Hi, we're adding a two-wheeled robot kit to our range, for schools and hobbyists, and it needs its own drive. That's a 6 V micro gearmotor in the N20 pattern, 100 rpm unloaded, with a 43 mm wheel and whatever fixes it to the chassis. A contract factory will build it, 100,000 sets a year. This is a cheap product and cost counts on every piece.

The robot weighs 0.5 kg and stands on two of these, so allow 2.5 N on each wheel. It should speed up at 1 m/s² on a 10 degree slope, indoors, on dry floors. Each wheel must also give 0.069 N m in short spells. Our driver board supplies 6 V and up to 1 A per motor and cuts the current when a wheel is blocked; its two leads get soldered on. Two sets have to fit back to back in 100 mm over the tyres, and one complete set must stay under 35 g. An optional board with a pair of reflective sensors will look at the wheel, and it needs at least 40 counts a turn.

Interfaces: the body is 12 x 10 mm in section. The output is a 3 mm D shaft, 2.5 mm over the flat, standing 10 mm out of the face, and that face has two M1.6 holes 9 mm apart, so other people's wheels and mounts fit too. Our chassis is 3 mm sheet with two M2 clearance holes 18 mm apart, in a line across the motor and countersunk underneath. The sheet's edge is 3 mm outboard of that line. Customers have a small cross-head screwdriver and nothing else, and the wheel has to push on and pull off by hand.

**Design reasoning**

**What the wheel has to do**

Half the robot is 0.25 kg. Speeding up at 1 m/s² on 10 degrees takes 0.25 × (1 + 9.81 × sin 10°) = 0.68 N at the tread, or 0.015 N m at a radius of 21.5 mm. The required 0.069 N m is 3.2 N at the tread. With 2.5 N on the wheel and a friction coefficient near 1, the tyre slips before that. Normal driving is therefore light, and the gears see high torque only when something holds the wheel.

At 100 rpm the robot runs at 0.225 m/s.

**A motor that fits 12 x 10 mm**

The motor is a brushed permanent-magnet type, because the board supplies plain DC and a brushless one would need its own electronics. A drawn steel can with 0.5 mm walls leaves about 1.2 mm radially for two arc magnets round an 8.2 mm rotor. I use bonded neodymium, since ferrite this thin would give clearly less flux and torque.

Three coils of 180 turns and 13.5 ohm, joined in delta, measure 9 ohm between brushes. Stall current is 6 / 9 = 0.67 A, inside the board's 1 A. With an estimated torque constant of 3.6 mN m/A and 0.04 A unloaded, the rotor turns at (6 − 0.04 × 9) / 0.0036 = 1,570 rad/s, or 15,000 rpm. The wheel needs a reduction near 150.

**Five meshes between three plates**

The output shaft sits on the motor's centre line, so the train has to go out and come back. Four meshes would need about 3.5 each, say 12:42. At module 0.15 that wheel is 6.6 mm across on centres of 4.05 mm, and it can't stay inside the 12 x 10 section at any angle. Five meshes fit: 12:25, 11:34, 12:36, 13:34 and 12:35, together 147:1. Unloaded speed is then about 102 rpm.

Pinions stop at 11 teeth. With ten teeth on a 0.9 mm bore, the wall under the teeth would be 0.17 mm; the 12-tooth pinions on that bore have 0.32 mm.

The second and fourth gears share one long pin, and the third idles on the output shaft's tail. That leaves one short pin, for the first gear.

The output mesh carries 0.069 N m / 2.68 mm = 26 N over a 1.7 mm face. I estimate 260 MPa at the tooth root and 820 at stall, against a yield of about 1,200 MPa for hardened 42CrMo4. The flanks are the limit: about 760 MPa in driving but 1,630 at 0.069 N m, so that torque is for short spells only.

Each compound gear is one metal-injection moulding. A hob can't run out of a pinion that ends against its wheel, and pressing two pieces together would strain walls of 0.3 mm. Bores are reamed before hardening.

The frame is three stamped brass plates, 0.8 mm thick, on two riveted posts with spacer sleeves. A closed housing would keep dust out, but its walls would come off the 12 x 10 section that the gears fill.

**Holding up an overhung wheel**

The tyre's middle lies about 7.1 mm in front of the output bush's middle. The bush is only 1.75 mm long, and alone it would take 2.5 × 7.1 / 1.75 = 10 N at each end. So the shaft has a 1.07 mm tail running in the middle plate, 5.3 mm further back, where the weight asks 2.5 × 7.1 / 5.3 = 3.3 N. Tooth forces add to this, so the shaft is hardened and ground 420 stainless.

Pulling the wheel off pulls on the shaft. A 3.6 mm collar, sunk flush in the output gear, bears on a shim behind the bush's flange and keeps the shaft in. Pushing it on presses the shaft's shoulder against the third gear, and that against the middle plate.

**A wheel in two materials**

A wheel of solid rubber down to an 8 mm boss would need no loose core. Less its grooves and the room for the gearbox, it weighs about (25.9 − 1.9 − 1.4) cm³ × 1.1 = 25 g, and with the gearmotor at 10 g and the fixings at 1.5 g the set reaches 36 g. So a rubber tyre is stretched over a dished ABS hub. The hub's lugs, 12 on each side of a central flange, engage rubber keys and carry torque without glue.

Twelve teeth on the hub's inner side face the sensors. Two sensors in quadrature read 12 × 4 = 48 counts.

The hub's bore has two zones. The last 2.5 mm of the boss is 0.06 mm under the shaft, and a slot lets it spring open. The rest is a slip fit that takes torque and weight. A tight bore along its whole length would make the pull-off force depend much more on moulding scatter.

**Onto the chassis with one screwdriver**

The M1.6 face holes would need an upright wall between gearbox and wheel, which a flat chassis doesn't have. An ABS saddle straps the gearbox down instead, with an ear over each chassis hole. Pockets in its corners hook the front and rear plates, and two nibs hold it on the gearbox while the customer turns it over. Crush ribs keep the M2 nuts in the ears, so no spanner is needed. Screws are M2 x 10 countersunk: 3 mm of sheet, 2.1 mm of ear and a 1.6 mm nut take 6.7 mm.

The saddle's front end fits inside the ring of hub teeth, which lets the wheel sit close to the gearbox.

**Processes at 100,000 a year**

Plates, laminations, terminals and brushes are stamped, and the can is deep drawn. Hub, bracket, end cap and insulators are injection moulded. The tyre is compression moulded, because its loose core has to come out with it. Posts, sleeves, bush and output shaft are turned. The gear pins and the rotor shaft are made from wire, hardened and ground. The motor pinion and the output gear are metal-injection moulded like the compound gears. Magnets, wire, commutator, varistor, rotor bushes, washers, shim and fasteners are bought.

**Assembly, wiring and service**

The laminations are pressed on the rotor shaft as one stack; insulators, commutator and coils follow. Magnets are glued into the can unmagnetised. The rotor goes in, the cap with its brushes closes the can, the rim is staked, and one pulse magnetises the closed motor. The pinion and rear plate go on next, then the gears layer by layer, the output shaft, the front plate and two screws. Bracket and fasteners are packed loose.

The board's two leads are soldered to the tabs. For cleaning and grease, bracket and wheel come off, two screws come out and the front plate is pulled off the long pin, on which it is pressed; the staked motor is replaced whole.

**Check against the brief**

- 6 V, 100 rpm: about 102 rpm unloaded by calculation, but on an estimated torque constant; to be measured on samples, and the turns adjusted if it's off.
- 12 x 10 section, D shaft, M1.6 holes: met, with plates and can 12 x 10 mm, the shaft 2.97 mm, 2.5 mm over the flat and 10 mm out, and the holes 9 mm apart.
- 43 mm wheel: met by calculation. A tyre moulded at 43 mm would stretch over the rim to about √(43² + 35² − 34.2²) = 43.6 mm. So it is moulded at √(43² − 35² + 34.2²) = 42.35 mm, which leaves 2 mm of rubber under the grooves, 0.3 mm less than the larger tyre would have.
- Slope and acceleration: met by calculation. 0.015 N m needs about 0.08 A and costs some 7 rpm.
- 0.069 N m in short spells: the motor gives (0.24 − 0.04) A × 3.6 mN m/A × 147 × 0.65 = 0.069 N m, with efficiency estimated. Flank life is to be tested; if the teeth pit, the output mesh needs a wider face.
- 1 A board: met at stall, with 0.67 A; missed for a moment in a sudden reversal at full speed, which draws (6 + 5.6) / 9 = 1.3 A, so the board must let the wheel stop first. Repeated stalls damage the last mesh, so the cut-off is essential. Both points stay open until the buyer confirms that pause and the cut-off's delay.
- 2.5 N on the wheel: shaft supported in the front and the middle plate, and about 7 N on each bracket screw. Strength isn't shown yet: the tail's stress under weight and tooth forces together is to be worked out; bearing wear to be tested.
- 100 mm over two sets: met, 2 × 42.1 = 84.2 mm.
- Under 35 g: met at an estimated 28 g.
- 40 counts: met with 48; sensor placing to be tested.
- Chassis: holes and screws fit, and a cross-head screwdriver is enough. The tyre clears the sheet's edge by only about 0.5 mm with all play taken up, so wheel wobble is to be tested.
- Wheel on and off by hand: estimated at 12 to 63 N over the bore's tolerance and the likely spread of friction. The upper end is stiff, and creep of the ABS will loosen the grip in time; to be tested new and after storage, and the bore's tight zone resized if either fails.
- Indoor use: open. Bracket and sheet cover the gearbox except for about 3 mm underneath, at the output gear, where hair or carpet fluff can get in. The buyer must say whether that will do or a cover is needed there; I have no answer yet.
- Cost: not costed; every piece needs a quote at 100,000 sets before release.

design.py (build123d, millimetres) builds the pieces and their assembly, and ends with product, the parts list, where each made piece names the folder of its shop programs. Its other words: bodies: what moves as one, the first standing still; joins: how the copies of a body hold; joints: a tree, each at 0 in the pose drawn; couples: gears, screws, belts and cables; cables: drawn only; order: each copy with the way it comes from, and how far; show: about six seconds of the product at work; stands: false if it is held, hung or bolted down; mounted: what a wall, door or bench holds; beside: lies by the product; part_of: the larger machine; in_place: wound, tied or threaded where it sits; yearly: how many are made in a year; spec: the ratings, loads, sizes and flows of such a product; drives: what moves each axis; tolerances: datums, sizes and fits that matter, by piece. Part 1 of 2:

FILE: design.py
"""N20 micro metal gearmotor, 6 V, 100 rpm, with a 43 mm wheel, a saddle bracket and its screws."""
from math import acos, atan2, cos, degrees, hypot, pi, radians, sin, tan

from build123d import *


CENTRE = (0, 0)
UP = (Align.CENTER, Align.CENTER, Align.MIN)
DOWN = (Align.CENTER, Align.CENTER, Align.MAX)

TYRE_D = 42.35  # as moulded; the rim stretches it to 43
TYRE_W = 18.5
TYRE_MID = TYRE_W / 2
TYRE_OPENING = 28.5
SHOULDER_R = 3
SIDEWALL = 5.1  # each bead reaches in to the rim
GROOVES = 19
GROOVE_W = 2.6
GROOVE_DEPTH = 2.1
GROOVE_SWING = 1.6  # each groove is one wave across the tread
GROOVE_PHASE = 13.5  # degrees from the hub's first tooth
TIE_T = 0.8  # a web crosses each groove at the mould's parting
TIE_DEPTH = 0.3  # under the tread
SEAM_W = 0.2  # the parting line round the tread
SEAM_H = 0.05
KEY_W = 3.4  # rubber keys between the rim's lugs
KEY_DEPTH = 1.8
TYRE_STRETCH = 0.8  # moulded this much under the rim's diameter

# ---- Hub
RIM_D = 35
RIM_W = 8.2
HUB_W = 13.4
HUB_NOSE = 0.8  # the outer face stands this far out from the rim
HUB_Z = TYRE_MID - RIM_W / 2 - HUB_NOSE
FLANGE_T = 1.6
LUG_H = (RIM_W - FLANGE_T) / 2
RING_IN_D = 22.2
RING_OUT_D = 25.8
WEB_T = 1.8
TEETH = 12
TOOTH_CIRCLE = 21.6
TOOTH_T = 2.4
TOOTH_W = 3.4
LUG_W = 3.6
LUG_LEAD = 1.2
HUB_BOSS_D = 6.4
HUB_BOSS_FOOT_D = 8
HUB_FILLET = 0.6
HUB_RIBS = 6
HUB_RIB_W = 1.5
HUB_RIB_H = 1.8
HUB_SLOT_W = 1  # opposite the flat; lets the D-bore spring
HUB_SLOT_R = 7.5
HUB_GRIP = 0.06  # the slotted boss springs open this far and holds the wheel on
HUB_GRIP_BAND = 0.035  # either way on the bore; the core pin is lapped to suit
HUB_GRIP_L = 2.5  # at the boss's free end; its stiff foot is a slip fit and only carries torque and weight
DRAFT = 1
WHEEL_ANGLE = 196.5

# ---- Gearbox frame; heights count from the front plate's outer face
FRONT_Z = 16.2
BODY_W = 12
BODY_T = 10
PLATE_T = 0.8
PLATE_R = 0.8
FRONT_BAY = 4.3
REAR_BAY = 2.3
MIDDLE_H = PLATE_T + FRONT_BAY
REAR_H = MIDDLE_H + PLATE_T + REAR_BAY
GEARBOX_L = REAR_H + PLATE_T
PLATE_NOTCH_W = 1.2
PLATE_NOTCH_DEPTH = 0.4
CUTAWAY = (1.5, 0.5)  # inner corner of the middle plate's cut-away
MOUNT_PITCH = 9  # N20 face: two M1.6 holes, tapped through the plate
MOUNT_THREAD = 1.6
MOUNT_THREAD_PITCH = 0.35
POSTS = [(3.7, -3.2), (-3.7, 3.2)]
POST_D = 2.7
POST_HOLE = 2.1
POST_STEM_D = 2.07
POST_SHORT = 0.2  # the stem ends inside the front plate, so that the screw clamps the stack
POST_THREAD_L = 3.2
RIVET_HEAD_D = 2.6  # flush under the can
RIVET_STOCK = 0.1
SLEEVE_D = 2.8
SCREW_THREAD = 1.4  # JIS B 1111 miniature pan head
SCREW_PITCH = 0.3
SCREW_HEAD_D = 2.5
SCREW_HEAD_H = 0.5
SCREW_HOLE = 1.5
FRONT_SCREW_L = 2.5
MOTOR_SCREW_L = 1.6
MOTOR_SCREWS = [(4.1, 0), (-4.1, 0)]

# ---- Output shaft and bush; N20 D shaft, 3 mm, 2.5 over the flat
SHAFT_D = 3
SHAFT_FLAT = 2.5
SHAFT_L = 10
FLAT_L = 8.8
RUN = 0.03  # running clearance, taken off the shaft
PRESS = 0.02  # interference of bushes, washers and the motor pinion
LIGHT_PRESS = 0.01  # the most that the hard output gear and the commutator get
LEAD_IN = 0.1
SHAFT_CHAMFER = 0.3
BOSS_D = 4
BOSS_H = 0.7
BUSH_FLANGE_D = 4.6
BUSH_FLANGE_T = 0.25
WASHER_PLAY = 0.05
SHIM_D = 4.5
SHIM_T = 0.1
GEAR_SEAT_D = 2.4
GEAR_SEAT_FLAT = 0.9  # from the axis
GEAR_SEAT_R = 0.4  # in the corners of the D
GEAR_SEAT_BAND = 0.025  # over size, on the gear's broached bore
SHAFT_SEAT_FLAT = GEAR_SEAT_FLAT - 0.02  # the shaft's milled flat and edges stay clear of the bore
SHAFT_SEAT_EDGE_R = 0.6
SHAFT_COLLAR_D = 3.6  # keeps the shaft in its bush when the wheel is pulled
SHAFT_COLLAR_T = 0.3
GEAR_RECESS_D = 3.7  # takes the collar flush
TAIL_HOLE = 1.1  # in the middle plate and the third gear
HUB_BOSS_TOP = FRONT_Z - SHAFT_L + FLAT_L - HUB_Z  # the hub stops at the end of the flat

MODULE = 0.15
ROOT_CLEARANCE = 0.25 * MODULE
PRESSURE_ANGLE = 20
SHIFT = 0.4  # on all pinions
STRONG_SHIFT = 0.13  # the two last wheels have a tooth less than their centres allow, and thick roots in its place
WHEEL_SHIFT = {"first": -SHIFT, "second": -SHIFT, "third": -SHIFT, "fourth": STRONG_SHIFT, "output": STRONG_SHIFT}
BACKLASH = 0.03  # taken off the wheels; teeth and bore come from one mould, within 0.02
PINION_TEETH = {"motor": 12, "first": 11, "second": 12, "third": 13, "fourth": 12}
WHEEL_TEETH = {"first": 25, "second": 34, "third": 36, "fourth": 34, "output": 35}
MESHES = list(zip(PINION_TEETH, WHEEL_TEETH))
LONG_PIN_HOLE = 0.85  # the long pin is pressed into the rear and the front plate
LONG_PIN_BORE = 0.9
SHORT_PIN_HOLE = 0.75
SHORT_PIN_BORE = 0.8
PIN_PRESS = 0.015
PIN_HEAD = 0.3  # wider than its hole: a pin's head lies in a countersink of the rear plate, shut in by the can
PIN_ANGLE = 33
GEAR_HUB_WALL = 0.3
BORE_LEAD = 0.05
# Heights of each gear: pinion's end, shoulder, wheel's far face, hub's end
LEVELS = {"first": (6.0, 7.3, 8.0, 8.1),
          "second": (4.1, 6.2, 6.9, 8.1),
          "third": (2.95, 4.25, 4.95, 5.05),
          "fourth": (0.85, 3.1, 3.95, 4.05)}
BORES = {"first": SHORT_PIN_BORE, "second": LONG_PIN_BORE, "third": TAIL_HOLE, "fourth": LONG_PIN_BORE}
OUTPUT_GEAR_H = 1.2
OUTPUT_GEAR_W = 1.7
SHAFT_SEAT_H = OUTPUT_GEAR_H + SHAFT_COLLAR_T
SHAFT_SEAT_L = OUTPUT_GEAR_W - SHAFT_COLLAR_T
MOTOR_PINION_H = 7.2
MOTOR_PINION_W = 0.9

# ---- Motor; heights count from the can's face
MOTOR_Z = FRONT_Z + GEARBOX_L
MOTOR_L = 15
CAP_T = 1.1
CAN_L = MOTOR_L - CAP_T
CAN_WALL = 0.5
CAN_CORNER_R = 1.2
CAN_EDGE_R = 0.9
PILOT_D = 4
PILOT_HOLE = 4.05  # in the rear plate
PILOT_H = 0.8
PILOT_R = 0.1
COLLAR_D = 1.8  # extruded inward from the metal of each screw hole
COLLAR_H = 0.8  # with the floor
RIB_X = 2.2
RIB_FROM = 3.8
RIB_L = 5.8
RIB_W = 0.8
RIB_DEPTH = 0.3
RIB_INSIDE_W = 1.0
DIMPLE_W = 1.2
DIMPLE_L = 0.8
DIMPLE_DEPTH = 0.3
KEY_NOTCH_W = 1.7
KEY_NOTCH_L = 1.6
KEY_NOTCH_R = 0.3
CAP_KEY_W = 1.55
CAP_KEY_L = 1.1
STAKE_W = 1.2
STAKE_L = 0.8
STAKE_IN = 0.5
MAGNET_H = 2.5
MAGNET_L = 7
AIR_GAP = 0.2
GLUE = 0.03
ROTOR_SHAFT_D = 1
ROTOR_SHAFT_TOP = 15.9
KNURL_D = 1.1  # under the core
CORE_BORE = 1.05  # clears the journals and bites on the knurl
ROTOR_BUSH_D = 3
ROTOR_BUSH_L = 1.5
WASHER_D = 1.4  # passes between the free brushes
WASHER_T = 0.2
END_PLAY = 0.1  # at each washer; can, cap and the gauged rotor use up 0.13 of the two at most
GAUGE_GAP = 0.2  # the commutator is pressed to a gauged rotor length, and this gap under it takes the stack's scatter
POLES = 3
CORE_D = 8.2
CORE_HUB_D = 2.6
POLE_W = 2.1  # carries 21 microweber at 1.75 T
SHOE_T = 0.6
SLOT_OPENING = 1.3
LAMINATION_T = 0.35
LAMINATIONS = 17
INSULATOR_T = 0.6
INSULATOR_L = 1.75
INSULATOR_D = 7.9
INSULATOR_HUB_D = 3.9  # over its three corners
INSULATOR_ARM_W = POLE_W + 0.2  # holds the wire off the core's edges
INSULATOR_LIP_W = 3.2
INSULATOR_LIP_H = 1.6
SLOT_KEY_L = 0.6  # the hub's corners reach down into the core's slots
SLOT_KEY_PLAY = 0.01
COIL_FROM = 1.2  # radii between which a coil is wound
COIL_TO = 3.1
COIL_BUILD = 1.1
COIL_PLAY = 0.05  # to hub, lip, pole shoe and the middle of the slot
TURNS_A_COIL = 180  # 1.15 mm2 over the enamel, in a section of 1.9
WIRE_D = 0.08
FRONT_WASHER_H = ROTOR_BUSH_L - PILOT_H + END_PLAY
CORE_H = FRONT_WASHER_H + WASHER_T + INSULATOR_L
CORE_L = LAMINATIONS * LAMINATION_T
COMMUTATOR_H = CORE_H + CORE_L + INSULATOR_L + GAUGE_GAP
COMMUTATOR_L = CAN_L - END_PLAY - WASHER_T - COMMUTATOR_H
COMMUTATOR_D = 2.2
NOSE_L = 0.55  # the commutator ends in a cone that spreads the brushes as the cap goes on
COMMUTATOR_FOOT_D = 3.2
COMMUTATOR_FOOT_L = 0.3
COMMUTATOR_RING_L = 0.3
TONGUE_W = 0.5  # keys the commutator to the insulator
TONGUE_L = 0.6
TONGUE_PLAY = 0.04
SEGMENT_T = 0.15
SEGMENT_BEVEL = NOSE_L * 2 * SEGMENT_T / (COMMUTATOR_D - WASHER_D)  # in line with the nose
SEGMENT_ARC = 110
TAG_W = 0.6
TAG_R = 2.8
VARISTOR_D = 4.8
VARISTOR_T = 0.4
CAP_BOSS_D = 5
CAP_BOSS_H = 1.2
CAP_STEP_D = 5.8  # a low step round the boss
CAP_STEP_H = 0.15
CAP_HOLE = 1.9
CAP_NOTCH_W = 1.8
CAP_NOTCH_X = 4.8
CAP_DIMPLES = [(2.8, 3.1), (-2.8, 3.1)]
CAP_DIMPLE_D = 2
CAP_DIMPLE_DEPTH = 0.25
SEAT_D = 3.12  # round the rear bush, which crush ribs centre
SEAT_RIBS = 8
SEAT_RIB_R = 0.3
SEAT_CRUSH = 0.04  # on the diameter: what the filled nylon bears
SPIGOT_L = 2.2
SPIGOT_WALL = 0.85
SPIGOT_PLAY = 0.03
TAB_SPAN = 8
TAB_T = 0.2
TAB_W = 1.5
TAB_H = 1.9
TAB_HOLE = 0.7
TERMINAL_W = 2.4
TAB_STAKE = 0.2  # each edge of a tab is staked out into its slot's flared mouth
BRUSH_T = 0.1
BRUSH_W = 1.2
BRUSH_SLIT = 0.2
BRUSH_SLIT_L = 2.6
BRUSH_R = 0.3
BRUSH_REACH = 2.7  # from the axis to the bow
BRUSH_FOOT_X = TAB_SPAN / 2 - TAB_T
BRUSH_SPAN = BRUSH_FOOT_X + COMMUTATOR_D / 2 + BRUSH_T
BRUSH_PAST = 0.8  # how far leaf and foot reach past the axis
BRUSH_FREE = 6  # degrees that the leaf is bent further than it sits: 0.06 N, and 1.7 between the free leaves
BRUSH_H = 11.75

# ---- Bracket; it stands on its end, x from the chassis face over the saddle. In use it covers the gearbox,
# with the front plate at its upper end and the middle plate's cut-away toward the saddle.
CHANNEL_W = 12
CHANNEL_DEPTH = 10.2
CHANNEL_R = 2.7
CORNER_POCKET_R = 0.5  # takes the plates' corners; the round channel is left as a lip at each end
CORNER_POCKET_Z = 0.8
CORNER_POCKET_L = GEARBOX_L + 0.2
BRACKET_WALL = 1.5
BRACKET_R = 1.6
BRACKET_L = 11
BRACKET_SPAN = 26
EAR_W = 7.5
EAR_R = 3.2
EAR_T = 3.8
M2 = 2
EAR_PITCH = 18  # chassis holes for M2
EAR_HOLE = 2.2
EAR_SLIT = 1
NUT_POCKET_AF = 4  # for an ISO 4032 M2 nut, 3.82 to 4 across flats
NUT_PITCH = EAR_PITCH + EAR_HOLE - M2  # the nuts stand out by the screws' play, which leaves 1 mm of wall behind them
NUT_POCKET_DEPTH = 1.7
NUT_RIBS_AF = 3.7  # over four crush ribs that keep the nut in; the ear's slit lets it spring open
NUT_RIB_R = 0.3
NUT_RIB_LEAD = 0.5
GRIP_RIB_Z = 4.3
GRIP_RIB_W = 2.2
GRIP_RIB_H = 0.4  # holds the ears 0.2 off the chassis until the screws draw them down
NIB_L = 2.6
NIB_H = 0.15
BRACKET_AT = (36.9, -34.3)
BRACKET_ANGLE = 18

# ---- Loose fasteners: ISO 7046 M2 x 10 and ISO 4032 M2
M2_PITCH = 0.4
M2_L = 10
M2_HEAD_D = 3.7
M2_HEAD_H = 1.2
NUT_AF = 4
NUT_H = 1.6
LOOSE_SCREWS = [(52.3, 1.7, 30), (50.3, -2.9, 22)]  # head's place and heading
LOOSE_NUTS = [(36.7, -2.2, 0), (36.7, -7.7, 35)]


def polar(r, angle):
    return r * cos(radians(angle)), r * sin(radians(angle))


def centres(pinion, wheel):
    return MODULE * (PINION_TEETH[pinion] + WHEEL_TEETH[wheel]) / 2


def tip_d(teeth, shift):
    return MODULE * (teeth + 2 + 2 * shift)


def root_d(teeth, shift):
    return MODULE * (teeth - 2.5 + 2 * shift)


# The front plate's near pin hole stays empty. The long pin carries the second and the fourth gear, and the third
# idles on the output shaft's tail
LONG_PIN_R = centres("second", "third")
SHORT_PIN_R = centres("motor", "first")
PIN_SPREAD = degrees(acos((LONG_PIN_R**2 + SHORT_PIN_R**2 - centres("first", "second")**2) / (2 * LONG_PIN_R * SHORT_PIN_R)))
LONG_PIN = polar(LONG_PIN_R, PIN_ANGLE)
SPARE_HOLE = polar(LONG_PIN_R, PIN_ANGLE + 180)
SHORT_PIN = polar(SHORT_PIN_R, PIN_ANGLE + PIN_SPREAD)
AXES = {"motor": CENTRE, "first": SHORT_PIN, "second": LONG_PIN, "third": CENTRE, "fourth": LONG_PIN, "output": CENTRE}


def meshed_angles():
    """Each gear's angle, from the output back, so that a pinion's tooth stands in its wheel's gap."""
    angles = {"output": WHEEL_ANGLE}
    for pinion, wheel in reversed(MESHES):
        way = degrees(atan2(AXES[pinion][1] - AXES[wheel][1], AXES[pinion][0] - AXES[wheel][0]))
        pitch = 360 / PINION_TEETH[pinion]
        angles[pinion] = (way + 180 + pitch / 2 - (angles[wheel] - way) * WHEEL_TEETH[wheel] / PINION_TEETH[pinion]) % pitch
    return angles


ANGLES = meshed_angles()


# ---------------------------------------------------------------- outlines
def flank(teeth, shift, thinning, radius):
    """Half of an involute tooth's angle at that radius, in degrees."""
    alpha = radians(PRESSURE_ANGLE)
    base = MODULE * teeth / 2 * cos(alpha)
    roll = acos(min(base / radius, 1))
    thick = MODULE * (pi / 2 + 2 * shift * tan(alpha)) - thinning
    return degrees(thick / (MODULE * teeth) + tan(alpha) - alpha - tan(roll) + roll)


def gear_outline(teeth, shift, thinning=0):
    """Involute teeth, the first on +x; each root is one arc, tangent to both flanks."""
    root, tip = root_d(teeth, shift) / 2, tip_d(teeth, shift) / 2
    pitch = 360 / teeth
    start = max(root + ROOT_CLEARANCE, MODULE * teeth / 2 * cos(radians(PRESSURE_ANGLE)))
    side = [(r, flank(teeth, shift, thinning, r)) for r in (start, (start + tip) / 2, tip)]
    arc = Edge.make_three_point_arc(*[polar(r, half - pitch / 2) for r, half in side])
    reach = arc.arc_center - Vector(root, 0)
    root_r = (reach.length**2 - arc.radius**2) / (2 * (arc.radius + reach.X))
    foot = arc.arc_center + (Vector(root_r, 0) - reach).normalized() * arc.radius
    side[0] = foot.length, pitch / 2 + degrees(atan2(foot.Y, foot.X))
    with BuildSketch() as outline:
        with BuildLine():
            for k in range(teeth):
                rising = [polar(r, k * pitch - half) for r, half in side]
                falling = [polar(r, k * pitch + half) for r, half in reversed(side)]
                ThreePointArc(*rising)
                ThreePointArc(rising[-1], polar(tip, k * pitch), falling[0])
                ThreePointArc(*falling)
                ThreePointArc(falling[-1], polar(root, (k + 0.5) * pitch), polar(foot.length, (k + 1) * pitch - side[0][1]))
        make_face()
    return outline.sketch


def can_outline(inset=0):
    """The N20 section, 12 over the curves and 10 over the flats."""
    with BuildSketch() as outline:
        Circle(BODY_W / 2 - inset)
        Rectangle(2 * BODY_W, BODY_T - 2 * inset, mode=Mode.INTERSECT)
        fillet([v for v in outline.vertices() if abs(v.Y) > 1], max(CAN_CORNER_R - inset, 0.3))
    return outline.sketch


def d_outline(diameter, flat, corner_r=0):
    """A round with one flat, that far from the axis on +y."""
    with BuildSketch() as outline:
        Circle(diameter / 2)
        with Locations((0, flat)):
            Rectangle(diameter, diameter, align=(Align.CENTER, Align.MIN), mode=Mode.SUBTRACT)
        if corner_r:
            fillet(outline.vertices().group_by(Axis.Y)[-1], corner_r)
    return outline.sketch


def cross_recess(span, depth):
    """A Phillips recess, sunk from z = 0."""
    with BuildPart() as recess:
        for turn in (0, 90):
            with BuildSketch(Plane.XZ.rotated((0, 0, turn))):
                Polygon((-span / 2, 0), (-span / 6, -depth), (span / 6, -depth), (span / 2, 0), align=None)
            extrude(amount=span / 9, both=True)
    return recess.part


# ---------------------------------------------------------------- wheel
def make_tyre():
    """About its middle plane."""
    half = TYRE_W / 2
    with BuildPart() as tyre:
        with BuildSketch(Plane.XZ) as section:
            with Locations((TYRE_OPENING / 2, 0)):
                Rectangle((TYRE_D - TYRE_OPENING) / 2, TYRE_W, align=(Align.MIN, Align.CENTER))
            fillet(section.vertices().group_by(Axis.X)[-1], SHOULDER_R)
            fillet(section.vertices().group_by(Axis.X)[0], 0.5)
            RectangleRounded(RIM_D - TYRE_STRETCH, TYRE_W - 2 * SIDEWALL, 1, mode=Mode.SUBTRACT)
            with Locations((TYRE_D / 2, 0)):
                Rectangle(2 * SEAM_H, SEAM_W)
        revolve(axis=Axis.Z)
        for side, start in ((1, 180 / TEETH), (-1, 0)):
            with BuildSketch(Plane.XY.offset(side * FLANGE_T / 2)):
                with PolarLocations(RIM_D / 2, TEETH, start):
                    RectangleRounded(2 * KEY_DEPTH, KEY_W, 0.5)
            extrude(amount=side * (half - SIDEWALL / 2 - FLANGE_T / 2))
        with BuildPart(mode=Mode.PRIVATE) as groove:
            with BuildSketch(Plane.YZ.offset(TYRE_D / 2 - GROOVE_DEPTH)):
                with BuildLine():
                    reach = half + 1
                    for y in (-GROOVE_W / 2, GROOVE_W / 2):
                        ThreePointArc((y, 0), (y + GROOVE_SWING, reach / 2), (y, reach))
                        ThreePointArc((y, 0), (y - GROOVE_SWING, -reach / 2), (y, -reach))
                    for z in (-reach, reach):
                        Line((-GROOVE_W / 2, z), (GROOVE_W / 2, z))
                make_face()
            extrude(amount=GROOVE_DEPTH + 1)
        with PolarLocations(0, GROOVES, GROOVE_PHASE):
            add(groove.part, mode=Mode.SUBTRACT)
        with BuildSketch():
            Circle(TYRE_D / 2 - TIE_DEPTH)
            Circle(TYRE_D / 2 - GROOVE_DEPTH - TIE_DEPTH, mode=Mode.SUBTRACT)
        extrude(amount=TIE_T / 2, both=True)
    return tyre.part


def make_hub():
    """From its outer face up; the mould parts at the flange's underside."""
    low, high, top = HUB_NOSE + LUG_H, HUB_NOSE + LUG_H + FLANGE_T, HUB_NOSE + RIM_W
    lean = tan(radians(DRAFT))
    ring_in, ring_out, rim = RING_IN_D / 2, RING_OUT_D / 2, RIM_D / 2
    with BuildPart() as hub:
        with BuildSketch(Plane.XZ) as section:
            Polygon((0, 0), (ring_out - low * lean, 0), (ring_out, low), (rim, low), (rim, high), (ring_out, high),
                    (ring_out - LUG_H * lean, top), (ring_in + (top - WEB_T) * lean, top), (ring_in, WEB_T),
                    (HUB_BOSS_FOOT_D / 2, WEB_T), (HUB_BOSS_D / 2, HUB_BOSS_TOP), (0, HUB_BOSS_TOP), align=None)
            fillet(section.vertices().filter_by(lambda v: abs(v.Y - WEB_T) < 0.01), HUB_FILLET)
        revolve(axis=Axis.Z)
        # Lugs on both sides of the flange, staggered by half a pitch.
        for z, side, start in ((high, 1, 0), (low, -1, 180 / TEETH)):
            with BuildPart(mode=Mode.PRIVATE) as lug:
                with BuildSketch(Plane.XY.offset(z)):
                    with Locations((rim - 0.1, 0)):
                        Rectangle(rim - ring_out + 0.6, LUG_W, align=(Align.MAX, Align.CENTER))
                extrude(amount=LUG_H, dir=(0, 0, side), taper=DRAFT)
                crest = lug.faces().sort_by(Axis.Z)[-1 if side > 0 else 0]
                chamfer(crest.edges().sort_by(Axis.X)[-1], LUG_LEAD)
            with PolarLocations(0, TEETH, start):
                add(lug.part)
        # Targets for a reflective sensor.
        with BuildPart(mode=Mode.PRIVATE) as tooth:
            with BuildSketch(Plane.XY.offset(WEB_T)):
                with Locations((TOOTH_CIRCLE / 2, 0)):
                    Rectangle(TOOTH_T, TOOTH_W, align=(Align.MIN, Align.CENTER))
            extrude(amount=HUB_W - WEB_T, taper=DRAFT / 2)
            fillet([e for e in tooth.edges() if e.center().Z > WEB_T + 1], 0.3)
        with PolarLocations(0, TEETH):
            add(tooth.part)
        with BuildPart(mode=Mode.PRIVATE) as rib:
            with Locations((HUB_BOSS_D / 2, 0, WEB_T)):
                Box(ring_in - HUB_BOSS_D / 2, HUB_RIB_W, HUB_RIB_H, align=(Align.MIN, Align.CENTER, Align.MIN))
            fillet(rib.edges().filter_by(Axis.X).group_by(Axis.Z)[-1], HUB_FILLET)
        with PolarLocations(0, HUB_RIBS):
            add(rib.part)
        # D-bore for the N20 shaft, with a lead-in and a slot.
        flat = SHAFT_FLAT - SHAFT_D / 2
        extrude(d_outline(SHAFT_D - RUN - HUB_GRIP, flat), HUB_BOSS_TOP, mode=Mode.SUBTRACT)
        extrude(d_outline(SHAFT_D, flat + RUN), HUB_BOSS_TOP - HUB_GRIP_L, mode=Mode.SUBTRACT)
        mouth = [e for e in hub.edges().filter_by_position(Axis.Z, HUB_BOSS_TOP - 0.01, HUB_BOSS_TOP + 0.01) if hypot(e.center().X, e.center().Y) < SHAFT_D]
        chamfer(mouth, SHAFT_CHAMFER)
        with BuildSketch():
            Rectangle(HUB_SLOT_W, HUB_SLOT_R, align=(Align.CENTER, Align.MAX))
        extrude(amount=HUB_BOSS_TOP, taper=-DRAFT / 2, mode=Mode.SUBTRACT)
    return hub.part


# ---------------------------------------------------------------- gearbox frame
def plate_corners(cut_away=False, notched=False):
    """A plate's outline, as corners with their radii."""
    x, y, n, r = BODY_W / 2, BODY_T / 2, PLATE_NOTCH_W / 2, PLATE_R
    notch = [(-n, -y, 0), (0, -y + PLATE_NOTCH_DEPTH, 0.4), (n, -y, 0)] if notched else []
    corner = [(x, CUTAWAY[1], r), (*CUTAWAY, 1.2), (CUTAWAY[0], y, r)] if cut_away else [(x, y, r)]
    return [(-x, -y, r), *notch, (x, -y, r), *corner, (-x, y, r)]


def rounded_outline(corners):
    with BuildSketch() as outline:
        Polygon(*[(x, y) for x, y, r in corners], align=None)
        for x, y, r in corners:
            if r:
                fillet(outline.vertices().sort_by_distance((x, y, 0))[0], r)
    return outline.sketch


def make_front_plate():
    with BuildPart() as plate:
        extrude(rounded_outline(plate_corners()), PLATE_T)
        for places, hole in (([CENTRE], BOSS_D), (POSTS, POST_HOLE)):
            with Locations(*[(x, y, PLATE_T) for x, y in places]):
                CounterSinkHole(hole / 2, hole / 2 + LEAD_IN, counter_sink_angle=90)
        with GridLocations(MOUNT_PITCH, 1, 2, 1):
            Hole(MOUNT_THREAD / 2)
        with Locations(LONG_PIN, SPARE_HOLE):
            Hole(LONG_PIN_HOLE / 2)
    return plate.part


def make_middle_plate():
    with BuildPart() as plate:
        extrude(rounded_outline(plate_corners(cut_away=True)), PLATE_T)
        Hole(TAIL_HOLE / 2)
        with Locations(*POSTS):
            Hole(POST_HOLE / 2)
        with Locations(SHORT_PIN):
            Hole(SHORT_PIN_BORE / 2)
    return plate.part


def make_rear_plate():
    with BuildPart() as plate:
        extrude(rounded_outline(plate_corners(notched=True)), PLATE_T)
        Hole(PILOT_HOLE / 2)
        with Locations(*[(x, y, PLATE_T) for x, y in POSTS]):
            CounterSinkHole(POST_HOLE / 2, RIVET_HEAD_D / 2, counter_sink_angle=90)
        with Locations(*MOTOR_SCREWS):
            Hole(SCREW_HOLE / 2)
        for at, hole in ((LONG_PIN, LONG_PIN_HOLE), (SHORT_PIN, SHORT_PIN_HOLE)):
            with Locations((*at, PLATE_T)):
                CounterSinkHole(hole / 2, (hole + PIN_HEAD) / 2, counter_sink_angle=90)
    return plate.part


def make_post(riveted=True):
    """Heights as in the gearbox. Before it is riveted, its spigot is longer by the head's volume."""
    stem, head = POST_STEM_D / 2, RIVET_HEAD_D / 2
    flare = head - stem
    with BuildPart() as post:
        with Locations((0, 0, POST_SHORT)):
            Cylinder(stem, GEARBOX_L - POST_SHORT + (0 if riveted else RIVET_STOCK), align=UP)
        chamfer(post.edges().group_by(Axis.Z)[0], LEAD_IN / 2)
        with Locations((0, 0, REAR_H)):
            Cylinder(POST_D / 2, REAR_BAY, align=DOWN)
        if riveted:
            with Locations((0, 0, GEARBOX_L)):
                Cone(stem, head, flare, align=DOWN)
        with BuildSketch(Plane.XZ):
            core, thread, drilled = (SCREW_THREAD - SCREW_PITCH) / 2, POST_SHORT + POST_THREAD_L, POST_SHORT + POST_THREAD_L + 3 * SCREW_PITCH
            Polygon((0, 0), (SCREW_THREAD / 2, 0), (SCREW_THREAD / 2, thread), (core, thread), (core, drilled), (0, drilled + 0.6 * core), align=None)
        revolve(axis=Axis.Z, mode=Mode.SUBTRACT)
    return post.part


def make_sleeve():
    with BuildPart() as sleeve:
        Cylinder(SLEEVE_D / 2, FRONT_BAY, align=UP)
        Hole(POST_HOLE / 2)
    return sleeve.part


def make_output_bush():
    with BuildPart() as bush:
        with Locations((0, 0, -BOSS_H)):
            Cylinder((BOSS_D + PRESS) / 2, BOSS_H + PLATE_T, align=UP)
        chamfer(bush.edges().group_by(Axis.Z)[0], LEAD_IN)
        with Locations((0, 0, PLATE_T)):
            Cylinder(BUSH_FLANGE_D / 2, BUSH_FLANGE_T, align=UP)
        Hole(SHAFT_D / 2)
    return bush.part


def make_output_shaft():
    """Hardened and ground: its tail carries the wheel's overhung load into the middle plate."""
    shoulder = OUTPUT_GEAR_H + OUTPUT_GEAR_W
    with BuildPart() as shaft:
        with Locations((0, 0, -SHAFT_L)):
            Cylinder((SHAFT_D - RUN) / 2, SHAFT_L + OUTPUT_GEAR_H, align=UP)
        chamfer(shaft.edges().group_by(Axis.Z)[0], SHAFT_CHAMFER)
        Cylinder((GEAR_SEAT_D + LIGHT_PRESS) / 2, shoulder, align=UP)
        chamfer(shaft.edges().group_by(Axis.Z)[-1], LEAD_IN)
        Cylinder((TAIL_HOLE - RUN) / 2, MIDDLE_H + PLATE_T, align=UP)
        chamfer(shaft.edges().group_by(Axis.Z)[-1], LEAD_IN)
        with Locations((0, 0, OUTPUT_GEAR_H)):
            Cylinder(SHAFT_COLLAR_D / 2, SHAFT_COLLAR_T, align=UP)
        for height, start, length in ((SHAFT_FLAT - (SHAFT_D - RUN) / 2, -SHAFT_L, FLAT_L), (SHAFT_SEAT_FLAT, SHAFT_SEAT_H, SHAFT_SEAT_L)):
            with Locations((0, height, start)):
                Box(SHAFT_D, SHAFT_D, length, align=(Align.CENTER, Align.MIN, Align.MIN), mode=Mode.SUBTRACT)
        # The seat's edges are milled round, to clear the corners of the gear's bore.
        with BuildSketch(Plane.XY.offset(SHAFT_SEAT_H)):
            Rectangle(SHAFT_D, SHAFT_D, align=(Align.CENTER, Align.MIN))
            add(d_outline(GEAR_SEAT_D + LIGHT_PRESS, SHAFT_SEAT_FLAT, SHAFT_SEAT_EDGE_R), mode=Mode.SUBTRACT)
        extrude(amount=SHAFT_SEAT_L, mode=Mode.SUBTRACT)
    return shaft.part


def pin(hole, length):
    """A gear pin for that hole in the rear plate, from its tip up to its countersunk head."""
    shank, head = (hole + PIN_PRESS) / 2, (hole + PIN_HEAD) / 2
    with BuildPart() as rod:
        Cylinder(shank, length, align=UP)
        chamfer(rod.edges().group_by(Axis.Z)[0], LEAD_IN)
        with Locations((0, 0, length)):
            Cone(shank, head, head - shank, align=DOWN)
    return rod.part


def make_long_pin():
    return pin(LONG_PIN_HOLE, GEARBOX_L)


def make_short_pin():
    return pin(SHORT_PIN_HOLE, GEARBOX_L - MIDDLE_H)


def ring(outer, inner, length):
    with BuildPart() as part:
        Cylinder(outer / 2, length, align=UP)
        Hole(inner / 2)
    return part.part


def make_shim():
    return ring(SHIM_D, SHAFT_D + WASHER_PLAY, SHIM_T)


def miniature_screw(length):
    with BuildPart() as screw:
        Cylinder(SCREW_HEAD_D / 2, SCREW_HEAD_H, align=UP)
        fillet(screw.edges().group_by(Axis.Z)[-1], 0.25)
        Cylinder(SCREW_THREAD / 2, length, align=DOWN)
        chamfer(screw.edges().group_by(Axis.Z)[0], 0.15)
        with Locations((0, 0, SCREW_HEAD_H)):
            add(cross_recess(1.5, 0.6), mode=Mode.SUBTRACT)
    return screw.part


def make_front_screw():
    return miniature_screw(FRONT_SCREW_L)


def make_motor_screw():
    return miniature_screw(MOTOR_SCREW_L)


# ---------------------------------------------------------------- gears
def compound_gear(gear, bored=True):
    """From the pinion's end up: pinion, wheel, and a hub that takes the end thrust."""
    start, shoulder, face, end = LEVELS[gear]
    with BuildPart() as part:
        extrude(gear_outline(PINION_TEETH[gear], SHIFT), shoulder - start)
        extrude(gear_outline(WHEEL_TEETH[gear], WHEEL_SHIFT[gear], BACKLASH).moved(Pos(0, 0, shoulder - start)), face - shoulder)
        with Locations((0, 0, face - start)):
            Cylinder(BORES[gear] / 2 + GEAR_HUB_WALL, end - face, align=UP)
        if bored:
            Hole(BORES[gear] / 2)
    return part.part


def make_first_gear():
    return compound_gear("first")


def make_second_gear():
    return compound_gear("second")


def make_third_gear():
    return compound_gear("third")


def make_fourth_gear():
    return compound_gear("fourth")


def make_output_gear(bored=True):
    with BuildPart() as gear:
        extrude(gear_outline(WHEEL_TEETH["output"], WHEEL_SHIFT["output"], BACKLASH), OUTPUT_GEAR_W)
        Cylinder(GEAR_RECESS_D / 2, SHAFT_COLLAR_T, align=UP, mode=Mode.SUBTRACT)
        if bored:
            extrude(d_outline(GEAR_SEAT_D, GEAR_SEAT_FLAT, GEAR_SEAT_R), OUTPUT_GEAR_W, mode=Mode.SUBTRACT)
    return gear.part


def make_motor_pinion(bored=True):
    """Soft and ductile, so that its thin rim yields to the shaft; a flat anvil presses it flush with the shaft's end."""
    with BuildPart() as gear:
        extrude(gear_outline(PINION_TEETH["motor"], SHIFT), MOTOR_PINION_W)
        if bored:
            bore = (ROTOR_SHAFT_D - PRESS) / 2
            with Locations((0, 0, MOTOR_PINION_W)):
                CounterSinkHole(bore, bore + BORE_LEAD, counter_sink_angle=90)
    return gear.part


# ---------------------------------------------------------------- motor
def drawn_cup(inset, length):
    """The can's outer (inset 0) or inner (inset CAN_WALL) body, with the pilot drawn out of its floor."""
    with BuildPart() as cup:
        extrude(can_outline(inset).moved(Pos(0, 0, inset)), length - inset)
        fillet(cup.edges().group_by(Axis.Z)[0], CAN_EDGE_R - inset)
        with Locations((0, 0, -PILOT_H)):
            Cylinder(PILOT_D / 2 - inset, PILOT_H + inset, align=UP)
        fillet(cup.edges().filter_by(GeomType.CIRCLE).sort_by_distance((0, 0, inset))[0], PILOT_R + inset)
    return cup.part


def make_can(beaded=True, staked=True):
    """Ribs and magnet stops are beaded into the empty can on a mandrel; the two rim tabs are staked over the cap."""
    outer, inner, flat = BODY_W / 2, BODY_W / 2 - CAN_WALL, BODY_T / 2
    with BuildPart() as can:
        add(drawn_cup(0, CAN_L))
        add(drawn_cup(CAN_WALL, CAN_L), mode=Mode.SUBTRACT)
        with Locations(*MOTOR_SCREWS):
            Cylinder(COLLAR_D / 2, COLLAR_H, align=UP)
            Cylinder(SCREW_THREAD / 2, COLLAR_H, align=UP, mode=Mode.SUBTRACT)
        with BuildSketch(Plane.XZ.shift_origin((0, 0, CAN_L))):
            RectangleRounded(KEY_NOTCH_W, 2 * KEY_NOTCH_L, KEY_NOTCH_R)
        extrude(amount=-BODY_T, mode=Mode.SUBTRACT)
        for side in (1, -1):
            if beaded:
                for face, width, mode in ((flat - CAN_WALL, RIB_INSIDE_W, Mode.ADD), (flat, RIB_W, Mode.SUBTRACT)):
                    with BuildPart(mode=Mode.PRIVATE) as bead:
                        with BuildSketch(Plane(origin=(0, side * face, RIB_FROM + RIB_L / 2), x_dir=(0, 0, 1), z_dir=(0, -side, 0))):
                            SlotOverall(RIB_L + width - RIB_W, width)
                        extrude(amount=RIB_DEPTH)
                        fillet(bead.faces().sort_by(Axis.Y)[0 if side > 0 else -1].edges(), RIB_DEPTH - 0.02)
                    with GridLocations(2 * RIB_X, 1, 2, 1):
                        add(bead.part, mode=mode)
                # A ramp that the magnet's end stands on.
                with BuildSketch(Plane.XZ):
                    Polygon((side * (inner + 0.1), MAGNET_H - 1.3 * DIMPLE_L), (side * (inner + 0.1), MAGNET_H), (side * (inner - DIMPLE_DEPTH), MAGNET_H), align=None)
                extrude(amount=DIMPLE_W / 2, both=True)
                with BuildSketch(Plane.XZ):
                    Polygon((side * outer, MAGNET_H - 0.1 - DIMPLE_L), (side * outer, MAGNET_H - 0.1), (side * (outer - DIMPLE_DEPTH), MAGNET_H - 0.1), align=None)
                extrude(amount=DIMPLE_W / 2, both=True, mode=Mode.SUBTRACT)
            if staked:
                # The rim leans into the cap's notch.
                with BuildSketch(Plane.XZ):
                    Polygon((side * inner, CAN_L - STAKE_L), (side * (inner + 0.1), CAN_L), (side * (inner - STAKE_IN), CAN_L), align=None)
                extrude(amount=STAKE_W / 2, both=True)
                with BuildSketch(Plane.XZ):
                    Polygon((side * outer, CAN_L - STAKE_L), (side * outer, CAN_L), (side * (outer - STAKE_IN + 0.1), CAN_L), align=None)
                extrude(amount=STAKE_W / 2, both=True, mode=Mode.SUBTRACT)
    return can.part


def make_magnet():
    with BuildPart() as magnet:
        with BuildSketch():
            add(can_outline(CAN_WALL + GLUE))
            Circle(CORE_D / 2 + AIR_GAP, mode=Mode.SUBTRACT)
            with Locations((RIB_X + RIB_INSIDE_W / 2 + GLUE, 0)):
                Rectangle(BODY_W, BODY_W, align=(Align.MIN, Align.CENTER), mode=Mode.INTERSECT)
        extrude(amount=MAGNET_L)
    return magnet.part


def make_rotor_bush():
    with BuildPart() as bush:
        Cylinder((ROTOR_BUSH_D + PRESS) / 2, ROTOR_BUSH_L, align=UP)
        chamfer(bush.edges().filter_by(GeomType.CIRCLE), LEAD_IN)
        Hole((ROTOR_SHAFT_D + RUN) / 2)
    return bush.part


ROTOR_SHAFT_FOOT = MOTOR_PINION_H - GEARBOX_L
ROTOR_SHAFT_L = ROTOR_SHAFT_TOP - ROTOR_SHAFT_FOOT


def make_rotor_shaft():
    """Two ground journals, and a straight knurl between them that carries the core."""
    with BuildPart() as shaft:
        Cylinder(ROTOR_SHAFT_D / 2, ROTOR_SHAFT_L, align=UP)
        chamfer(shaft.edges().filter_by(GeomType.CIRCLE), LEAD_IN)
        with Locations((0, 0, CORE_H - ROTOR_SHAFT_FOOT)):
            Cylinder(KNURL_D / 2, CORE_L, align=UP)
    return shaft.part


def make_thrust_washer():
    return ring(WASHER_D, ROTOR_SHAFT_D - PRESS, WASHER_T)


def lamination_outline():
    with BuildSketch() as outline:
        Circle(CORE_D / 2)
        Circle(CORE_D / 2 - SHOE_T, mode=Mode.SUBTRACT)
        with PolarLocations(CORE_D / 2, POLES, 180 / POLES):
            Rectangle(4 * SHOE_T, SLOT_OPENING, mode=Mode.SUBTRACT)
        with PolarLocations(0, POLES):
            Rectangle((CORE_D - SHOE_T) / 2, POLE_W, align=(Align.MIN, Align.CENTER))
        Circle(CORE_HUB_D / 2)
    return outline.sketch


def make_lamination():
    with BuildPart() as lamination:
        extrude(lamination_outline(), LAMINATION_T)
        Hole(CORE_BORE / 2)
    return lamination.part


def make_insulator():
    """Lies on the core's end. Three keys clock it in the core's slots, its notch times the commutator, and hub and lips keep the coils in."""
    with BuildPart() as insulator:
        with BuildSketch():
            with PolarLocations(0, POLES):
                Rectangle(COIL_TO + 0.3, INSULATOR_ARM_W, align=(Align.MIN, Align.CENTER))
        extrude(amount=INSULATOR_T)
        with BuildSketch():
            with PolarLocations(COIL_TO + COIL_PLAY, POLES):
                Rectangle(INSULATOR_D, INSULATOR_LIP_W, align=(Align.MIN, Align.CENTER))
            Circle(INSULATOR_D / 2, mode=Mode.INTERSECT)
        extrude(amount=INSULATOR_LIP_H)
        with BuildSketch() as hub:
            RegularPolygon(COIL_FROM - COIL_PLAY, POLES, major_radius=False, rotation=180 / POLES)
            Circle(INSULATOR_HUB_D / 2, mode=Mode.INTERSECT)
        extrude(amount=INSULATOR_L)
        with BuildSketch():
            add(hub.sketch)
            Circle(CORE_HUB_D / 2 + COIL_PLAY, mode=Mode.SUBTRACT)
            with PolarLocations(0, POLES):
                Rectangle(CORE_D, POLE_W + 2 * SLOT_KEY_PLAY, align=(Align.MIN, Align.CENTER), mode=Mode.SUBTRACT)
        extrude(amount=-SLOT_KEY_L)
        with Locations(Location((0, 0, INSULATOR_L), (0, 0, 180 / POLES))):
            Box(INSULATOR_HUB_D, TONGUE_W + TONGUE_PLAY, TONGUE_L + TONGUE_PLAY, align=(Align.MIN, Align.CENTER, Align.MAX), mode=Mode.SUBTRACT)
        Hole((KNURL_D + RUN) / 2)
    return insulator.part


def make_coil():
    """About the core's middle, on the pole that points along +x; it fills its half of both slots up to the pole's shoe."""
    length = CORE_L + 2 * INSULATOR_T
    with BuildPart() as coil:
        with BuildSketch(Plane.YZ.offset(COIL_FROM)):
            RectangleRounded(INSULATOR_ARM_W + 2 * COIL_BUILD, length + 2 * COIL_BUILD, COIL_BUILD + 0.2)
        extrude(amount=COIL_TO - COIL_FROM)
        fillet(coil.faces().filter_by(Axis.X).edges(), 0.2)
        with BuildSketch():
            with Locations((COIL_PLAY / sin(pi / POLES), 0)):
                Polygon(CENTRE, polar(CORE_D, -180 / POLES), polar(CORE_D, 180 / POLES), align=None)
            Circle(CORE_D / 2 - SHOE_T - COIL_PLAY, mode=Mode.INTERSECT)
        extrude(amount=length, both=True, mode=Mode.INTERSECT)
        Box(CORE_D, INSULATOR_ARM_W, length, mode=Mode.SUBTRACT)
    return coil.part


def make_segment():
    """One bar of the commutator with its solder tag, between two poles."""
    with BuildPart() as segment:
        with BuildSketch(Plane.XZ.rotated((0, 0, -SEGMENT_ARC / 2))):
            outer, inner, end = COMMUTATOR_D / 2, COMMUTATOR_D / 2 - SEGMENT_T, COMMUTATOR_L - NOSE_L
            Polygon((inner, COMMUTATOR_FOOT_L), (outer, COMMUTATOR_FOOT_L), (outer, end), (inner, end + SEGMENT_BEVEL), align=None)
        revolve(axis=Axis.Z, revolution_arc=SEGMENT_ARC)
        with Locations((COMMUTATOR_D / 2 - SEGMENT_T / 2, 0, COMMUTATOR_FOOT_L)):
            Box(TAG_R - COMMUTATOR_D / 2, TAG_W, SEGMENT_T, align=(Align.MIN, Align.CENTER, Align.MIN))
    return segment.part


def make_commutator_sleeve():
    with BuildPart() as sleeve:
        Cylinder(COMMUTATOR_FOOT_D / 2, COMMUTATOR_FOOT_L, align=UP)
        Cylinder(COMMUTATOR_D / 2 - SEGMENT_T, COMMUTATOR_L - NOSE_L + SEGMENT_BEVEL, align=UP)
        with Locations((0, 0, COMMUTATOR_L)):
            Cone(COMMUTATOR_D / 2 - SEGMENT_T, WASHER_D / 2, NOSE_L - SEGMENT_BEVEL, align=DOWN)
        Box(COMMUTATOR_FOOT_D / 2 - 0.1, TONGUE_W, TONGUE_L, align=(Align.MIN, Align.CENTER, Align.MAX))
        Hole((ROTOR_SHAFT_D - LIGHT_PRESS) / 2)
    return sleeve.part


def make_commutator_ring():
    return ring(COMMUTATOR_FOOT_D, COMMUTATOR_D, COMMUTATOR_RING_L)


def make_varistor():
    return ring(VARISTOR_D, COMMUTATOR_FOOT_D + 0.1, VARISTOR_T)


def make_end_cap():
    """From the can's rim up; the spigot reaches down into the can."""
    top = CAP_T + CAP_BOSS_H
    with BuildPart() as cap:
        extrude(can_outline(), CAP_T)
        fillet(cap.edges().group_by(Axis.Z)[-1], 0.15)
        Cylinder(CAP_BOSS_D / 2, top, align=UP)
        fillet(cap.edges().group_by(Axis.Z)[-1], 0.25)
        Cylinder(CAP_STEP_D / 2, CAP_T + CAP_STEP_H, align=UP)
        extrude(can_outline(CAN_WALL + SPIGOT_PLAY), -SPIGOT_L)
        chamfer(cap.edges().group_by(Axis.Z)[0], 0.2)
        with BuildSketch():
            add(can_outline(CAN_WALL + SPIGOT_WALL))
            Rectangle(TAB_SPAN, BODY_T, mode=Mode.INTERSECT)
        extrude(amount=-SPIGOT_L, mode=Mode.SUBTRACT)
        # The key that clocks the cap in the can's notch.
        with Locations((0, BODY_T / 2, 0)):
            Box(CAP_KEY_W, CAN_WALL + 0.3, CAP_KEY_L, align=(Align.CENTER, Align.MAX, Align.MAX))
        with Locations((0, 0, -STAKE_L)):
            with PolarLocations(CAP_NOTCH_X, 2):
                Box(BODY_W, CAP_NOTCH_W, top, align=(Align.MIN, Align.CENTER, Align.MIN), mode=Mode.SUBTRACT)
        with Locations(*[(x, y, CAP_T) for x, y in CAP_DIMPLES]):
            Hole(CAP_DIMPLE_D / 2, CAP_DIMPLE_DEPTH)
        # Slots for the tabs, flared at the top.
        for side in (1, -1):
            with BuildSketch(Plane.YZ.offset(side * (TAB_SPAN - TAB_T) / 2)):
                Rectangle(TAB_W, CAP_T, align=(Align.CENTER, Align.MIN))
                Polygon((-TAB_W / 2, CAP_T - 2 * TAB_STAKE), (TAB_W / 2, CAP_T - 2 * TAB_STAKE), (TAB_W / 2 + TAB_STAKE, CAP_T), (-TAB_W / 2 - TAB_STAKE, CAP_T), align=None)
            extrude(amount=TAB_T / 2, both=True, mode=Mode.SUBTRACT)
        # The bush stands on the seat's floor, and the rotor's washer shuts it in.
        with BuildSketch():
            Circle(SEAT_D / 2)
            with PolarLocations((ROTOR_BUSH_D + PRESS - SEAT_CRUSH) / 2 + SEAT_RIB_R, SEAT_RIBS):
                Circle(SEAT_RIB_R, mode=Mode.SUBTRACT)
        extrude(amount=ROTOR_BUSH_L, mode=Mode.SUBTRACT)
        Hole(CAP_HOLE / 2)
    return cap.part


def terminal_corners(staked=False):
    """Along the tab (x), from the shoulder that stops under the cap."""
    tip, wide, tab = CAP_T + TAB_H, TERMINAL_W / 2, TAB_W / 2
    lug = [(CAP_T - 2 * TAB_STAKE, tab, 0), (CAP_T, tab + TAB_STAKE, 0), (CAP_T, tab - TAB_STAKE, 0), (CAP_T + 2 * TAB_STAKE, tab, 0)] if staked else []
    edge = [(-SPIGOT_L, wide, 0.2), (0, wide, 0.2), (0, tab, 0), *lug, (tip, tab, 0.4)]
    return [(x, -y, r) for x, y, r in edge] + edge[::-1]


TAB_HOLE_AT = (CAP_T + TAB_H - TAB_W / 2, 0)


def make_terminal(staked=True):
    with BuildPart() as terminal:
        extrude(rounded_outline(terminal_corners(staked)), TAB_T)
        with Locations(TAB_HOLE_AT):
            Hole(TAB_HOLE / 2)
    return terminal.part

def make_brush():
    """Its foot lies on the terminal. The strip has a 0.02 mm inlay of AgPd30 on the contact side. The split leaf
    touches the commutator in line with the magnets, so that a coil changes over as its pole passes a magnet's middle."""
    with BuildPart() as brush:
        with BuildSketch():
            for inset, mode in ((0, Mode.ADD), (BRUSH_T, Mode.SUBTRACT)):
                with Locations((BRUSH_FOOT_X - inset, BRUSH_REACH - inset)):
                    RectangleRounded(BRUSH_SPAN - 2 * inset, BODY_T, BRUSH_R + BRUSH_T - inset, align=(Align.MAX, Align.MAX), mode=mode)
            with Locations((0, -BRUSH_PAST)):
                Rectangle(BODY_W, BODY_T, align=(Align.CENTER, Align.MAX), mode=Mode.SUBTRACT)
        extrude(amount=BRUSH_W)
        with Locations((-COMMUTATOR_D / 2, -BRUSH_PAST, BRUSH_W / 2)):
            Box(1, 2 * BRUSH_SLIT_L, BRUSH_SLIT, mode=Mode.SUBTRACT)
    return brush.part


# ---------------------------------------------------------------- bracket and its fasteners
def make_bracket():
    """The mould opens along x; walls and ears have draft."""
    lean = tan(radians(DRAFT / 2))
    depth, half = CHANNEL_DEPTH + BRACKET_WALL, CHANNEL_W / 2
    ear = Plane.YZ.shift_origin((0, 0, EAR_W / 2))
    with BuildPart() as bracket:
        with BuildSketch(Plane.YZ):
            Rectangle(CHANNEL_W + 2 * (BRACKET_WALL + CHANNEL_DEPTH * lean), BRACKET_L, align=(Align.CENTER, Align.MIN))
        extrude(amount=depth, taper=DRAFT / 2)
        fillet(bracket.faces().sort_by(Axis.X)[-1].edges().filter_by(Axis.Z), BRACKET_R)
        with BuildSketch(ear):
            RectangleRounded(BRACKET_SPAN, EAR_W, EAR_R)
        extrude(amount=EAR_T, taper=DRAFT / 2)
        with BuildSketch(Plane.XY.offset(-1)) as channel:
            mouth = half + CHANNEL_DEPTH * lean
            Polygon((0, -mouth), (CHANNEL_DEPTH, -half), (CHANNEL_DEPTH, half), (0, mouth), align=None)
            fillet(channel.vertices().group_by(Axis.X)[-1], CHANNEL_R)
        extrude(amount=BRACKET_L + 2, mode=Mode.SUBTRACT)
        # The gearbox lies in pockets in the channel's corners, whose ends hook the front and the rear plate.
        with BuildSketch(Plane.XY.offset(CORNER_POCKET_Z)) as pocket:
            Polygon((0, -mouth), (CHANNEL_DEPTH, -half), (CHANNEL_DEPTH, half), (0, mouth), align=None)
            fillet(pocket.vertices().group_by(Axis.X)[-1], CORNER_POCKET_R)
        extrude(amount=CORNER_POCKET_L, mode=Mode.SUBTRACT)
        # A rib under the saddle presses on the middle plate, and a nib on each wall grips that plate's edge until the screws are in.
        with BuildSketch(Plane.XY.offset(GRIP_RIB_Z - GRIP_RIB_W / 2)):
            with Locations((CHANNEL_DEPTH + 0.2, 0)):
                Rectangle(GRIP_RIB_H + 0.2, CHANNEL_W - 2 * CHANNEL_R, align=(Align.MAX, Align.CENTER))
            for side in (1, -1):
                Polygon((0, side * (mouth + 0.2)), (0, side * (half - NIB_H)), (NIB_L / 2, side * (half - NIB_H)), (NIB_L, side * (mouth + 0.2)), align=None)
        extrude(amount=GRIP_RIB_W)
        with BuildSketch(ear):
            with PolarLocations(EAR_PITCH / 2, 2):
                Circle(EAR_HOLE / 2)
                Rectangle(EAR_W, EAR_SLIT, align=(Align.MIN, Align.CENTER))
        extrude(amount=EAR_T, mode=Mode.SUBTRACT)
        with BuildSketch(ear.offset(EAR_T - NUT_POCKET_DEPTH)):
            with GridLocations(NUT_PITCH, 1, 2, 1):
                RegularPolygon(NUT_POCKET_AF / 2, 6, major_radius=False, rotation=30)
        extrude(amount=depth, taper=-DRAFT / 2, mode=Mode.SUBTRACT)
        with BuildPart(mode=Mode.PRIVATE) as crush_rib:
            Cylinder(NUT_RIB_R, NUT_POCKET_DEPTH, align=UP)
            chamfer(crush_rib.edges().group_by(Axis.Z)[-1], NUT_RIB_LEAD, NUT_RIB_R - 0.05, reference=crush_rib.faces().filter_by(GeomType.CYLINDER)[0])
        with Locations(ear.offset(EAR_T - NUT_POCKET_DEPTH)):
            with GridLocations(NUT_PITCH, 1, 2, 1):
                with Locations(*[polar(NUT_RIBS_AF / 2 + NUT_RIB_R, angle) for angle in (60, 120, 240, 300)]):
                    add(crush_rib.part)
    return bracket.part


def make_mounting_screw():
    """ISO 7046, from the head's top down."""
    with BuildPart() as screw:
        with BuildSketch(Plane.XZ):
            rim = M2_HEAD_H - (M2_HEAD_D - M2) / 2
            Polygon((0, 0), (0, -M2_L), (M2 / 2 - 0.2, -M2_L), (M2 / 2, 0.2 - M2_L), (M2 / 2, -M2_HEAD_H), (M2_HEAD_D / 2, -rim), (M2_HEAD_D / 2, 0), align=None)
        revolve(axis=Axis.Z)
        add(cross_recess(2, 1.1), mode=Mode.SUBTRACT)
    return screw.part


def make_nut():
    with BuildPart() as nut:
        with BuildSketch():
            RegularPolygon(NUT_AF / 2, 6, major_radius=False)
        extrude(amount=NUT_H)
        with BuildSketch(Plane.XZ):
            bevel = tan(radians(30))
            Polygon((M2 / 2, 0.15), (M2 / 2 + 0.15, 0), (NUT_AF / 2 - 0.1, 0), (NUT_AF / 2 + 0.9, bevel), (NUT_AF / 2 + 0.9, NUT_H - bevel),
                    (NUT_AF / 2 - 0.1, NUT_H), (M2 / 2 + 0.15, NUT_H), (M2 / 2, NUT_H - 0.15), align=None)
        revolve(axis=Axis.Z, mode=Mode.INTERSECT)
    return nut.part


def in_gearbox(at, height, turn=0, flipped=False):
    return Location((*at, FRONT_Z + height), (0, 0, turn)) * Rot(180 * flipped, 0, 0)


def in_motor(height, turn=0, flipped=False):
    return Location((0, 0, MOTOR_Z + height), (0, 0, turn)) * Rot(180 * flipped, 0, 0)


def on_axis(gear):
    return in_gearbox(AXES[gear], LEVELS[gear][0], ANGLES[gear])


def lying(x, y, heading):
    """A countersunk screw that rests on its head's rim and its tip."""
    rim = M2_HEAD_H - (M2_HEAD_D - M2) / 2
    slope = atan2((M2_HEAD_D - M2) / 2, M2_L - 0.2 - rim)
    return Location((x, y, M2_HEAD_D / 2 * cos(slope) + rim * sin(slope)), (0, 0, heading)) * Rot(0, 90 - degrees(slope), 0)


POLE_ANGLES = [k * 360 / POLES for k in range(POLES)]
TAG_ANGLES = [angle + 180 / POLES for angle in POLE_ANGLES]
TERMINAL_PLACE = Location(Plane(origin=(TAB_SPAN / 2, 0, 0), x_dir=(0, 0, 1), z_dir=(-1, 0, 0)))

if __name__ == "__main__":
    post, sleeve, front_screw, motor_screw = make_post(), make_sleeve(), make_front_screw(), make_motor_screw()
    magnet, rotor_bush, washer, lamination = make_magnet(), make_rotor_bush(), make_thrust_washer(), make_lamination()
    insulator, coil, segment, terminal, brush = make_insulator(), make_coil(), make_segment(), make_terminal(), make_brush()
    mounting_screw, nut = make_mounting_screw(), make_nut()
    assembly = Compound(children=[
        in_motor(0) * make_can(),  # Can-1
        *[in_motor(MAGNET_H, turn) * magnet for turn in (0, 180)],  # Magnet
        *[in_motor(height) * rotor_bush for height in (-PILOT_H, CAN_L)],  # Rotor bush
        in_motor(CAN_L) * make_end_cap(),  # End cap-1
        *[in_motor(CAN_L, turn) * TERMINAL_PLACE * terminal for turn in (0, 180)],  # Terminal
        *[in_motor(BRUSH_H, turn) * brush for turn in (0, 180)],  # Brush
        in_motor(ROTOR_SHAFT_FOOT) * make_rotor_shaft(),  # Rotor shaft-1
        *[in_motor(CORE_H + k * LAMINATION_T) * lamination for k in range(LAMINATIONS)],  # Lamination
        in_motor(CORE_H, flipped=True) * insulator,  # Insulator-1
        in_motor(CORE_H + CORE_L) * insulator,  # Insulator-2
        *[in_motor(CORE_H + CORE_L / 2, turn) * coil for turn in POLE_ANGLES],  # Coil
        in_motor(COMMUTATOR_H, TAG_ANGLES[0]) * make_commutator_sleeve(),  # Commutator sleeve-1
        *[in_motor(COMMUTATOR_H, turn) * segment for turn in TAG_ANGLES],  # Commutator segment
        in_motor(COMMUTATOR_H + COMMUTATOR_FOOT_L + SEGMENT_T) * make_commutator_ring(),  # Commutator ring-1
        in_motor(COMMUTATOR_H + COMMUTATOR_FOOT_L + SEGMENT_T) * make_varistor(),  # Varistor-1
        *[in_motor(height) * washer for height in (FRONT_WASHER_H, COMMUTATOR_H + COMMUTATOR_L)],  # Thrust washer
        in_gearbox(CENTRE, MOTOR_PINION_H, ANGLES["motor"]) * make_motor_pinion(),  # Motor pinion-1
        in_gearbox(CENTRE, REAR_H) * make_rear_plate(),  # Rear plate-1
        *[in_gearbox(at, REAR_H, flipped=True) * motor_screw for at in MOTOR_SCREWS],  # Motor screw
        *[in_gearbox(at, 0) * post for at in POSTS],  # Post
        in_gearbox(LONG_PIN, 0) * make_long_pin(),  # Long pin-1
        in_gearbox(SHORT_PIN, MIDDLE_H) * make_short_pin(),  # Short pin-1
        on_axis("first") * make_first_gear(),  # First gear-1
        on_axis("second") * make_second_gear(),  # Second gear-1
        in_gearbox(CENTRE, MIDDLE_H) * make_middle_plate(),  # Middle plate-1
        *[in_gearbox(at, PLATE_T) * sleeve for at in POSTS],  # Sleeve
        on_axis("third") * make_third_gear(),  # Third gear-1
        on_axis("fourth") * make_fourth_gear(),  # Fourth gear-1
        in_gearbox(CENTRE, 0, WHEEL_ANGLE) * make_output_shaft(),  # Output shaft-1
        in_gearbox(CENTRE, OUTPUT_GEAR_H, WHEEL_ANGLE) * make_output_gear(),  # Output gear-1
        in_gearbox(CENTRE, OUTPUT_GEAR_H - SHIM_T) * make_shim(),  # Shim-1
        in_gearbox(CENTRE, 0) * make_front_plate(),  # Front plate-1
        in_gearbox(CENTRE, 0) * make_output_bush(),  # Output bush-1
        *[in_gearbox(at, 0, flipped=True) * front_screw for at in POSTS],  # Front screw
        Location((0, 0, HUB_Z), (0, 0, WHEEL_ANGLE)) * make_hub(),  # Hub-1
        Location((0, 0, TYRE_MID), (0, 0, WHEEL_ANGLE)) * make_tyre(),  # Tyre-1
        Location((*BRACKET_AT, 0), (0, 0, BRACKET_ANGLE)) * make_bracket(),  # Bracket-1
        *[lying(*place) * mounting_screw for place in LOOSE_SCREWS],  # Mounting screw
        *[Location((x, y, 0), (0, 0, turn)) * nut for x, y, turn in LOOSE_NUTS],  # Nut
    ])


def copies(name, count):
    return [f"{name}-{k + 1}" for k in range(count)]


def made(name, material, finish, **more):
    return {name: {"folder": name.lower().replace(" ", "_"), "material": material, "finish": finish, **more}}


def thread(male, d, pitch, start, end, at=CENTRE):
    return {"male": male, "d": d, "pitch": pitch, "from": [*at, start], "to": [*at, end]}


def put(names, way, travel, **more):
    return {"put": [names] if isinstance(names, str) else names, "from": [0, 0, way], "travel": travel, **more}
